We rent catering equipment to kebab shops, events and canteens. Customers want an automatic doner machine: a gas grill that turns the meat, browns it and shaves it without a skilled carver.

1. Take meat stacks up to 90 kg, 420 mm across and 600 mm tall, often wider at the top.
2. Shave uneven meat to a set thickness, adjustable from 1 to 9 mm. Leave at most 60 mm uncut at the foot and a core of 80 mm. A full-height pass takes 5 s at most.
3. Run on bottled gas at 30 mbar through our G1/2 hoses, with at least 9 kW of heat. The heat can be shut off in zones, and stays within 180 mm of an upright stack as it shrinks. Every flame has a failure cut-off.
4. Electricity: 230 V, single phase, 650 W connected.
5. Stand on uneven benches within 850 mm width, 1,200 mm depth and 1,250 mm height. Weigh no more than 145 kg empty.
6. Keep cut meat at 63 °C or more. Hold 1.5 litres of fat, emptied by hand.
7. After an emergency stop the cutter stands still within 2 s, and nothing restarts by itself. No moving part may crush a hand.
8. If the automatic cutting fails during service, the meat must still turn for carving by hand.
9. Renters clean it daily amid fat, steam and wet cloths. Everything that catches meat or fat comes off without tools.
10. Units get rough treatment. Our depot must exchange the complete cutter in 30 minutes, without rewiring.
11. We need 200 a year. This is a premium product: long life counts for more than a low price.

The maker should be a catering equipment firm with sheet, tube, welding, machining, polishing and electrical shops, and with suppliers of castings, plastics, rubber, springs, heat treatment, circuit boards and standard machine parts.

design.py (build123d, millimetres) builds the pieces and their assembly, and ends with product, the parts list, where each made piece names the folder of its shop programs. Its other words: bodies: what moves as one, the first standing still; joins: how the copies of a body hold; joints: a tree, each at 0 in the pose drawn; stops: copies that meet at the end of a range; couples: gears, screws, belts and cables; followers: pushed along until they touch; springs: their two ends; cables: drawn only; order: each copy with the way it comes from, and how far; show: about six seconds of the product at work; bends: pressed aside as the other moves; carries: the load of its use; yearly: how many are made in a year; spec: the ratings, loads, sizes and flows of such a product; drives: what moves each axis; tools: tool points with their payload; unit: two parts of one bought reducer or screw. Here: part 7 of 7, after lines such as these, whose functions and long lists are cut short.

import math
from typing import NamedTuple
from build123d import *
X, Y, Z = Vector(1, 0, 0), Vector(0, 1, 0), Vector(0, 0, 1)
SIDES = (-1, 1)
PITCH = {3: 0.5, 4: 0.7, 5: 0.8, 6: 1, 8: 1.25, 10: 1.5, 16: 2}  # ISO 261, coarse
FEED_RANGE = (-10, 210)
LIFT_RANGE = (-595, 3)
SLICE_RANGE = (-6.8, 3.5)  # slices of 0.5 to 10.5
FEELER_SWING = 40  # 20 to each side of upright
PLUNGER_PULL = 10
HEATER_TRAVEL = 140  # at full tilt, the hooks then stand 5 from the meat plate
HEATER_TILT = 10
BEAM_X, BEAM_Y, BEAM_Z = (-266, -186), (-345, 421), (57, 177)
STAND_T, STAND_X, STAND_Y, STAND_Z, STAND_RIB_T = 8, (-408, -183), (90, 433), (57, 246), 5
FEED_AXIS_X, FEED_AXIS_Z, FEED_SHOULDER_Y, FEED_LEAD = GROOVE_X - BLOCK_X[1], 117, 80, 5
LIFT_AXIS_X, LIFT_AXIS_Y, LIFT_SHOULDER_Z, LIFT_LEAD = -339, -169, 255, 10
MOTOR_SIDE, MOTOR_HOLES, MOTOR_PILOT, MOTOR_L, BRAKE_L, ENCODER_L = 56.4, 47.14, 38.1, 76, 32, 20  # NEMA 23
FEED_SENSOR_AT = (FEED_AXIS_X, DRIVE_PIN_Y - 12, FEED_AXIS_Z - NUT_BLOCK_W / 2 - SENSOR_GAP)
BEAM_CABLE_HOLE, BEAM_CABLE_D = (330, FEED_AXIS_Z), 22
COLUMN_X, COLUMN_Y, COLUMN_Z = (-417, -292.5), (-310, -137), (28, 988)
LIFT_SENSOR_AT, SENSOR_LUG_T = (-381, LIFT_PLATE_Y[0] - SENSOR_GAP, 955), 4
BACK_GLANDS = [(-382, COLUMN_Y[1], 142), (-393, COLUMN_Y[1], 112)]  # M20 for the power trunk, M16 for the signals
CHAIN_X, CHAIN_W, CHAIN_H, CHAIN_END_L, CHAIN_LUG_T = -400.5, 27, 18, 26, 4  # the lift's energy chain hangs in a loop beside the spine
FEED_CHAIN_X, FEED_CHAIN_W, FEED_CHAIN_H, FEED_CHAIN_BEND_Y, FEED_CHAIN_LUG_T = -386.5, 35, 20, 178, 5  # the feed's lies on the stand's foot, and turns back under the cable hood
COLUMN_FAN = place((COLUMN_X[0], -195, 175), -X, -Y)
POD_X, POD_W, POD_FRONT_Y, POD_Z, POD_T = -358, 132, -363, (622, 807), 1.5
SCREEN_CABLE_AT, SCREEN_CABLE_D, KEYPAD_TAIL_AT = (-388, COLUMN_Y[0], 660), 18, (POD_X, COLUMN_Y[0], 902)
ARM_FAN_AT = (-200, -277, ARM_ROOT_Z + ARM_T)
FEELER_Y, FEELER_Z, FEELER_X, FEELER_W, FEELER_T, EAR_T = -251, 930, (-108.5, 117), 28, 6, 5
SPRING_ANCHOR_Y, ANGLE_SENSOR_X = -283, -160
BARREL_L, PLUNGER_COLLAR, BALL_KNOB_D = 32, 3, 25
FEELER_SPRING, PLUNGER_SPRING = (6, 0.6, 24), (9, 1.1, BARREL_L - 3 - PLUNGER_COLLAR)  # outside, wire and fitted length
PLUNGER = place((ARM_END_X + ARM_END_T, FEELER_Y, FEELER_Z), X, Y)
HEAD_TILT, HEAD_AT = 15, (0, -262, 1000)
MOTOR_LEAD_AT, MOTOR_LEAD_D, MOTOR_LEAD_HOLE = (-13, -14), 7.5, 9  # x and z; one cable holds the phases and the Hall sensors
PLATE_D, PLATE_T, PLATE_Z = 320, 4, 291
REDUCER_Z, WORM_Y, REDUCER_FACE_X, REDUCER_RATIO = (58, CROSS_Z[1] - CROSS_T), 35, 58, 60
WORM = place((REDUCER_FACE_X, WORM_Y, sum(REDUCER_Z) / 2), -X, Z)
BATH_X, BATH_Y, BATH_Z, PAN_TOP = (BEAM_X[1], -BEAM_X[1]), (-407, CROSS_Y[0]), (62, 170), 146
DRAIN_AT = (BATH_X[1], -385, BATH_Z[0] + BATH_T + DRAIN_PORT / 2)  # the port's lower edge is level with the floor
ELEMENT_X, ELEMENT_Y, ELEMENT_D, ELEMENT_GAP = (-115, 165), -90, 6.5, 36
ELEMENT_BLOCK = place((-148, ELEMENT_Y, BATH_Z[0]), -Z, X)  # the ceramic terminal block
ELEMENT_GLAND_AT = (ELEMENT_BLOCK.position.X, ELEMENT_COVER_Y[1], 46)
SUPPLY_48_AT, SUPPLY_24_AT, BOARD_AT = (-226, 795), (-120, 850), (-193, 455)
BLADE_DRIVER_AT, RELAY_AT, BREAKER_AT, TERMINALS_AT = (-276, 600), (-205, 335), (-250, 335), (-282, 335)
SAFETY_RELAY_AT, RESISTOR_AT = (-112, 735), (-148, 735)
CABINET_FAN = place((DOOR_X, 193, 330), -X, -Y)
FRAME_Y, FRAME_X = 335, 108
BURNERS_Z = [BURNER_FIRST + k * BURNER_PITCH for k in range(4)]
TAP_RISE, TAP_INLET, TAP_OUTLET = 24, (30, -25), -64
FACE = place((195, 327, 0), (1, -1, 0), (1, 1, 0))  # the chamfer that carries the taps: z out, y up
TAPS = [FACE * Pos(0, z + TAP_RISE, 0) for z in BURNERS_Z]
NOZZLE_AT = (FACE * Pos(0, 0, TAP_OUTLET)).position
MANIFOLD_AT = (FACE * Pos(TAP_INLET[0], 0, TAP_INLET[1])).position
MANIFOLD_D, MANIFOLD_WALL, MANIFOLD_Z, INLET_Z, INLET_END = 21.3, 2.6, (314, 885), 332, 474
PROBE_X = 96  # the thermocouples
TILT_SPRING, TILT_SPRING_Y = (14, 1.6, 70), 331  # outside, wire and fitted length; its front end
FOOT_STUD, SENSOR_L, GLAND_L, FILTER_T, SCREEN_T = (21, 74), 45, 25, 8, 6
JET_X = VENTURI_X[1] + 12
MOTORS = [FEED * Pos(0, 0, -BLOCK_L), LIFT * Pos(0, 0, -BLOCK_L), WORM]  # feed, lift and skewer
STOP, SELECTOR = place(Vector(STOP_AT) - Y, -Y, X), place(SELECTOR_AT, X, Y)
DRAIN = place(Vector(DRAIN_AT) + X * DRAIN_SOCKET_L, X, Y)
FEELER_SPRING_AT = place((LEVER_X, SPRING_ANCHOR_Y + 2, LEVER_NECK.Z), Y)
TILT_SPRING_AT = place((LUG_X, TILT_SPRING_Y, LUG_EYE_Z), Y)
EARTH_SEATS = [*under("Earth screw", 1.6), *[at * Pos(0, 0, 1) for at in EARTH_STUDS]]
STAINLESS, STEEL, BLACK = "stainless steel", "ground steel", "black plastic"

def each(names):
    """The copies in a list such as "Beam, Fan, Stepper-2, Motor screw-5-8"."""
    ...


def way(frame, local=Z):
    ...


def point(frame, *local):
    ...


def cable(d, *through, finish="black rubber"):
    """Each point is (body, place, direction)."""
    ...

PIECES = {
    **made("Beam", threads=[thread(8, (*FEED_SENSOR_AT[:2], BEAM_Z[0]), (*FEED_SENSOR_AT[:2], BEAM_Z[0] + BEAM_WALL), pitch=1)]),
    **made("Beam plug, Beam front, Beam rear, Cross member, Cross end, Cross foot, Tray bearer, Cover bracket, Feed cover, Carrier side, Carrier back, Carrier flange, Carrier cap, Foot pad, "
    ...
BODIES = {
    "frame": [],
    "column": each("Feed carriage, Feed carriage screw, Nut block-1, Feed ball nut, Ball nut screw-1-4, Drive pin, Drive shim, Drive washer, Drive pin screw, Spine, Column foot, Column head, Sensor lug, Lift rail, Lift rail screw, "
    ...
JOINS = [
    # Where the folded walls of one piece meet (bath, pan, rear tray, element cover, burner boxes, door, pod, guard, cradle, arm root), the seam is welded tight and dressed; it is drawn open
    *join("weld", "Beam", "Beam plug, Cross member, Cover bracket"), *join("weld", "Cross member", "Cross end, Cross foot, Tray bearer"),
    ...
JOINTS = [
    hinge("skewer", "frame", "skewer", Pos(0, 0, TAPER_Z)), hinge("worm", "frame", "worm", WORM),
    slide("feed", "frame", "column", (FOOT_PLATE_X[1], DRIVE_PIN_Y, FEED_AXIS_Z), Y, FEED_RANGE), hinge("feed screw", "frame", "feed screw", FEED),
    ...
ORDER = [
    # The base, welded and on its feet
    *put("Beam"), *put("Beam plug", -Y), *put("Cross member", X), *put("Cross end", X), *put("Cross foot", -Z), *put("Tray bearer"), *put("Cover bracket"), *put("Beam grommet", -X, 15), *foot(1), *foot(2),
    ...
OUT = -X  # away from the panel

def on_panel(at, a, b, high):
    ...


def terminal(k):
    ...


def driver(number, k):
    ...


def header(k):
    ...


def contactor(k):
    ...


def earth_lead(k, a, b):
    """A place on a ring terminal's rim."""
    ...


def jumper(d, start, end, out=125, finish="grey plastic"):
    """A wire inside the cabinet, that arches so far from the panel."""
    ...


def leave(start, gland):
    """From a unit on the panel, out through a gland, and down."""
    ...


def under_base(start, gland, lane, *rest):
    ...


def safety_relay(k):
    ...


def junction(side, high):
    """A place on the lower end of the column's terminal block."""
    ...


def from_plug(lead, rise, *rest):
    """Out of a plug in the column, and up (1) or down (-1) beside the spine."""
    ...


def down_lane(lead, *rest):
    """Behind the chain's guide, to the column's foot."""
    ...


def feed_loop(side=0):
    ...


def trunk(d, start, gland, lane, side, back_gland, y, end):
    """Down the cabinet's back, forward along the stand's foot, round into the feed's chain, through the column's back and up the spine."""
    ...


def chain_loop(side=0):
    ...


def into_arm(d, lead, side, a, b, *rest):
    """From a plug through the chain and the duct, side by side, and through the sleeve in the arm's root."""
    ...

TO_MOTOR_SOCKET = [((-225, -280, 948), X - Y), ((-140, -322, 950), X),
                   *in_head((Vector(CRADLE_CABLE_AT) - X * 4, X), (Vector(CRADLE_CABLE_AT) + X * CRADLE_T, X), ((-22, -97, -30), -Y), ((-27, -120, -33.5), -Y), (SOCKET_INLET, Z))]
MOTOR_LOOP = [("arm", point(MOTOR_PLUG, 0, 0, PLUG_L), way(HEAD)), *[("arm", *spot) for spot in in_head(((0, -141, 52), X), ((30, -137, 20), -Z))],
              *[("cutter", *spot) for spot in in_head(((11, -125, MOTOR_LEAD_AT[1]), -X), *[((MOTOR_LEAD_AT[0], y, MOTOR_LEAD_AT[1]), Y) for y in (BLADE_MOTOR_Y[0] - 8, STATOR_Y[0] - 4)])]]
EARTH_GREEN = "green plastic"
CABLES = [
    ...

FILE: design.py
    cable(3, ("frame", earth_lead(1, -5, 0), OUT), ("frame", (-385, 240, 250), Z), ("frame", (-420, 260, 360), Z), ("frame", earth_lead(2, -5, 0), Z), finish=EARTH_GREEN),
    cable(3, ("frame", point(ELEMENT_BLOCK, -10, 0, 10), -X), ("frame", (-169, -95, 55), Z - Y), ("frame", Vector(point(EARTH_SEATS[3], 0, 0, 1.1)) + Y * 5, -Y), finish=EARTH_GREEN),
    jumper(5, on_panel(SUPPLY_48_AT, 30, -95, 30), contactor(0), 150), jumper(5, contactor(1), terminal(0), 135), jumper(3, contactor(2), header(10), 135),
    jumper(5, contactor(3), terminal(2), 140), jumper(5, contactor(4), on_panel(RESISTOR_AT, 0, -10, 16), 160),
    jumper(4, on_panel(SUPPLY_48_AT, 45, -95, 30), safety_relay(0), 125), jumper(4, safety_relay(1), driver(2, 2), 140), jumper(4, header(10), safety_relay(2), 150), jumper(4, safety_relay(3), terminal(8), 170),
    jumper(3, header(10), safety_relay(4), 135),  # the green key's line to the reset input
    *[jumper(4, terminal(4 + 2 * k), driver(k, 2), 105 + 8 * k) for k in (0, 1, 3)], *[jumper(4, header(k), driver(k, 0), 110) for k in range(4)],
    jumper(4, on_panel(SUPPLY_24_AT, 0, -25, 82), header(5), 140), jumper(3, header(6), on_panel(RELAY_AT, 12, 10, 23), 60), jumper(6, header(9), terminal(13), 100), jumper(5, header(4), terminal(12), 90),
    jumper(6, driver(1, 1), terminal(11), 145), jumper(6, driver(3, 1), terminal(9), 115),
    cable(3, ("frame", terminal(7), OUT), ("frame", (-390, 262, 375), OUT), ("frame", point(CABINET_FAN, -40, 30, -14), -Y)),
    cable(7, *leave(driver(0, 1), 6), ("frame", (-305, 345, 150), -Z), ("frame", (BEAM_X[0] - STAND_T, *BEAM_CABLE_HOLE), X), ("frame", (FEED_AXIS_X, 295, FEED_AXIS_Z), -Y), ("frame", point(MOTORS[0], 0, 0, -MOTOR_L - ENCODER_L), -Y)),
    cable(7, *under_base(driver(2, 1), 2, 0, ((60, 45, 30), X), (point(WORM, -MOTOR_SIDE / 2, 0, -MOTOR_L - 8), Z))),
    cable(4, *under_base(header(7), 4, 4, ((-195, -150, 20), -Y), ((-210, -230, 12), -X - Y), (Vector(FEED_SENSOR_AT) - Z * SENSOR_L, Z))),
    cable(4, *under_base(header(8), 3, 1, ((20, -38, 48), X), ((125, -36, 62), X + Z), (point(SELECTOR, 0, -15, -42), Z))),
    cable(6, *under_base(on_panel(RELAY_AT, 0, -10, 23), 5, 2, (Vector(ELEMENT_GLAND_AT) + Y * 90, -Y), (Vector(ELEMENT_GLAND_AT) + Y * GLAND_L, -Y), (point(ELEMENT_BLOCK, 0, -14, 14), -Y))),
    *[cable(3, ("frame", point(ELEMENT_BLOCK, 10, -s * 9, 8), X), ("frame", (ELEMENT_X[0], ELEMENT_Y + s * ELEMENT_GAP / 2, BATH_Z[0] - ELEMENT_D / 2), X)) for s in SIDES],
    cable(FEED_CHAIN_H, *feed_loop(), finish=BLACK),
    trunk(12, terminal(1), 7, -309, 5.5, BACK_GLANDS[0], -236, junction(-7, 12)), trunk(9.5, terminal(3), 1, -297, -6, BACK_GLANDS[1], -252, junction(7, 12)),
    cable(3, *down_lane("Column fan", ((-384, -246, 240), -X - Z), (point(COLUMN_FAN, 40, 25, -14), Y))),
    cable(4, *down_lane("Stop", (point(STOP, 0, 15, -36), -Z))),
    *[cable(d, *down_lane(lead, ((-368, -222 + 4 * k, 200), -Z), ((-348 + 7 * k, -230, z + 30), -Z), (point(MOTORS[1], 7 * k - 7, -MOTOR_SIDE / 2, z - MOTORS[1].position.Z), Y)))
      for k, (lead, d, z) in enumerate((("Brake", 3, 88), ("Lift encoder", 4, 62), ("Lift motor", 5, 120)))],
    cable(4, *from_plug("Lift sensor", 1, ((-381, -282, 930), Z), (Vector(LIFT_SENSOR_AT) - Y * SENSOR_L, Y))),

    # The screen's and the keypad's leads go to the sockets farthest from them, and so have the slack for the shell
    cable(5, *from_plug("Screen", -1, ((-392, -224, 700), -Z), ((-389, -264, 660), -Y), (SCREEN_CABLE_AT, -Y), (Vector(SCREEN_CABLE_AT) + Y * (POD_FRONT_Y + 30 - COLUMN_Y[0]), -Y))),
    cable(1, *from_plug("Keypad", 1, ((-411, -244, 790), Z), ((-411, -244, 885), Z), ((-408, -275, 915), -Y), ((-385, -304, 908), X), (Vector(KEYPAD_TAIL_AT) + (-6, 6, 0), X), (KEYPAD_TAIL_AT, -Y))),  # flat
    cable(CHAIN_H, *chain_loop(), finish=BLACK),
    into_arm(MOTOR_LEAD_D, "Blade", -1, 4.5, 0, *TO_MOTOR_SOCKET), cable(MOTOR_LEAD_D, *MOTOR_LOOP),
    into_arm(3, "Feeler", -7, -2, 5.5, ((-235, -252, 932), X), ((ANGLE_SENSOR_X - 6, FEELER_Y, FEELER_Z), X)),
    into_arm(3, "Arm fan", 5, -2, -5.5, ((-250, -270, 920), X - Y), (Vector(ARM_FAN_AT) + (-20, 0, 5), X)),
    *[cable(2, ("heater", (PROBE_X + 3.5, FRAME_Y + 7, z), X), ("heater", (124, 365, z - 4), Y), ("heater", (122, 398, z + 10), Z), ("heater", point(frame, 0, 0, -80), way(FACE)), finish="copper") for z, frame in zip(BURNERS_Z, TAPS)],
]

product = {
    "name": "Doner robot with four gas radiants",
    "yearly": 200,
    "pieces": PIECES,
    "bodies": BODIES,
    "joins": JOINS,
    "joints": JOINTS,
    "stops": [{"joint": joint, "at": at, "between": each(names)} for joint, at, names in [
        *[("feed", end, "Drive pin, Beam") for end in FEED_RANGE], ("lift", LIFT_RANGE[0], "Lift plate, Buffer-1"), ("lift", LIFT_RANGE[1], "Lift plate, Buffer-2"),
        *[("slice", end, "Hood, Guide pin-1") for end in SLICE_RANGE], ("feeler", 0, "Lever pin, Feeler dowel-1"), ("feeler", -FEELER_SWING, "Lever pin, Feeler dowel-2"),
        ("plunger", 0, "Ball knob, Plunger barrel"), ("plunger", PLUNGER_PULL, "Plunger pin, Plunger barrel"),
        ("heater slide", 0, "Heater carriage, Beam rear"), ("heater slide", HEATER_TRAVEL, "Heater carriage, Heater stop screw"),
        *[("heater tilt", end, "Right cheek, Heater pin-3") for end in (0, HEATER_TILT)]]],
    "couples": [
        {"follows": "feed screw", "drive": "feed", "ratio": 360 / FEED_LEAD, "between": each("Feed ball screw, Feed ball nut"), "unit": True},
        {"follows": "lift screw", "drive": "lift", "ratio": -360 / LIFT_LEAD, "between": each("Lift ball screw, Lift ball nut"), "unit": True},
        {"follows": "worm", "drive": "skewer", "ratio": REDUCER_RATIO, "between": each("Worm, Worm wheel"), "unit": True},
        {"follows": "slice", "drive": "thickness screw", "ratio": -PITCH[6] / 360, "between": each("Thickness nut, Thickness screw")}],
    "followers": [{"joint": "heater tilt", "between": each("Tilt knob, Heater tie"), "toward": -1}, {"joint": "detent", "between": each("Detent ball, Cabinet stand"), "toward": -1}],
    "bends": [["Slot bristles-1", copy] for copy in each("Lift plate, Cable duct")],
    "springs": [
        {"copy": "Feeler spring-1", "from": ["arm", point(FEELER_SPRING_AT)], "to": ["feeler", point(FEELER_SPRING_AT, 0, 0, FEELER_SPRING[2])]},
        {"copy": "Plunger spring-1", "from": ["plunger", point(PLUNGER, 0, 0, PLUNGER_COLLAR)], "to": ["arm", point(PLUNGER, 0, 0, BARREL_L - 3)]},
        {"copy": "Tilt spring-1", "from": ["heater", point(TILT_SPRING_AT)], "to": ["heater carriage", point(TILT_SPRING_AT, 0, 0, TILT_SPRING[2])]}],
    "drives": [  # steppers at half their holding torque when rated, and at 80 % for a peak from standstill; the worm passes 45 %; the feed's driver limits its current, so that a stall bends nothing
        {"joint": "skewer", "by": each("Stepper-3, Stepper shaft-3"), "rated": 25, "peak": 40, "speed": 60},
        {"joint": "feed", "by": each("Stepper-1, Stepper shaft-1"), "rated": 300, "peak": 400, "speed": 60},
        {"joint": "lift", "by": each("Stepper-2, Stepper shaft-2"), "rated": 350, "peak": 530, "speed": 150, "brake": True},
        {"joint": "blade", "by": each("Blade stator, Blade rotor"), "rated": 0.42, "peak": 0.57, "speed": 18000}],
    "tools": [{"on": "Blade-1", "at": HEAD_AT, "payload_kg": 2}, {"on": "Meat plate-1", "at": (0, 0, PLATE_Z), "payload_kg": 90}],
    "carries": [{"on": ["Meat plate-1"], "newtons": 900}],
    "cables": CABLES,
    "order": ORDER,
    "show": [
        {"move": {"skewer": 90, "heater slide": 60, "feed": 110, "blade": 720}, "seconds": 1.2},
        {"move": {"lift": -590, "feeler": -20, "blade": 2880}, "seconds": 2, "steady": True},
        {"move": {"feed": 40, "feeler": 0, "blade": 3240}, "seconds": 0.6},
        {"move": {"lift": 0, "skewer": 180, "blade": 4320}, "seconds": 1.4},
        {"move": {"feed": 0, "heater slide": 0, "skewer": 360, "blade": 5040}, "seconds": 1}],
    "spec": {"grams": 123000, "size": [720, None, 1090], "volts": 230, "watts": 650, "hot": {"Warming element-1": 130, **dict.fromkeys(each("Ceramic plaque"), 850)},
             "flows": [{"of": "gas", "bar": 0.03, "in": tuple(MANIFOLD_AT + (0, INLET_END - MANIFOLD_AT.Y - 2, INLET_Z)), "out": (JET_X + 2, NOZZLE_AT.Y, BURNERS_Z[0] + TAP_RISE), "open": {"tap 1": 0}, "shut": {"tap 1": -90}, "bore": 2.5},
                       {"of": "water", "bar": 0, "in": tuple(Vector(DRAIN_AT) + X), "out": point(DRAIN, 0, 0, 32), "open": {"drain": 0}, "shut": {"drain": -90}, "bore": 6}]},
}
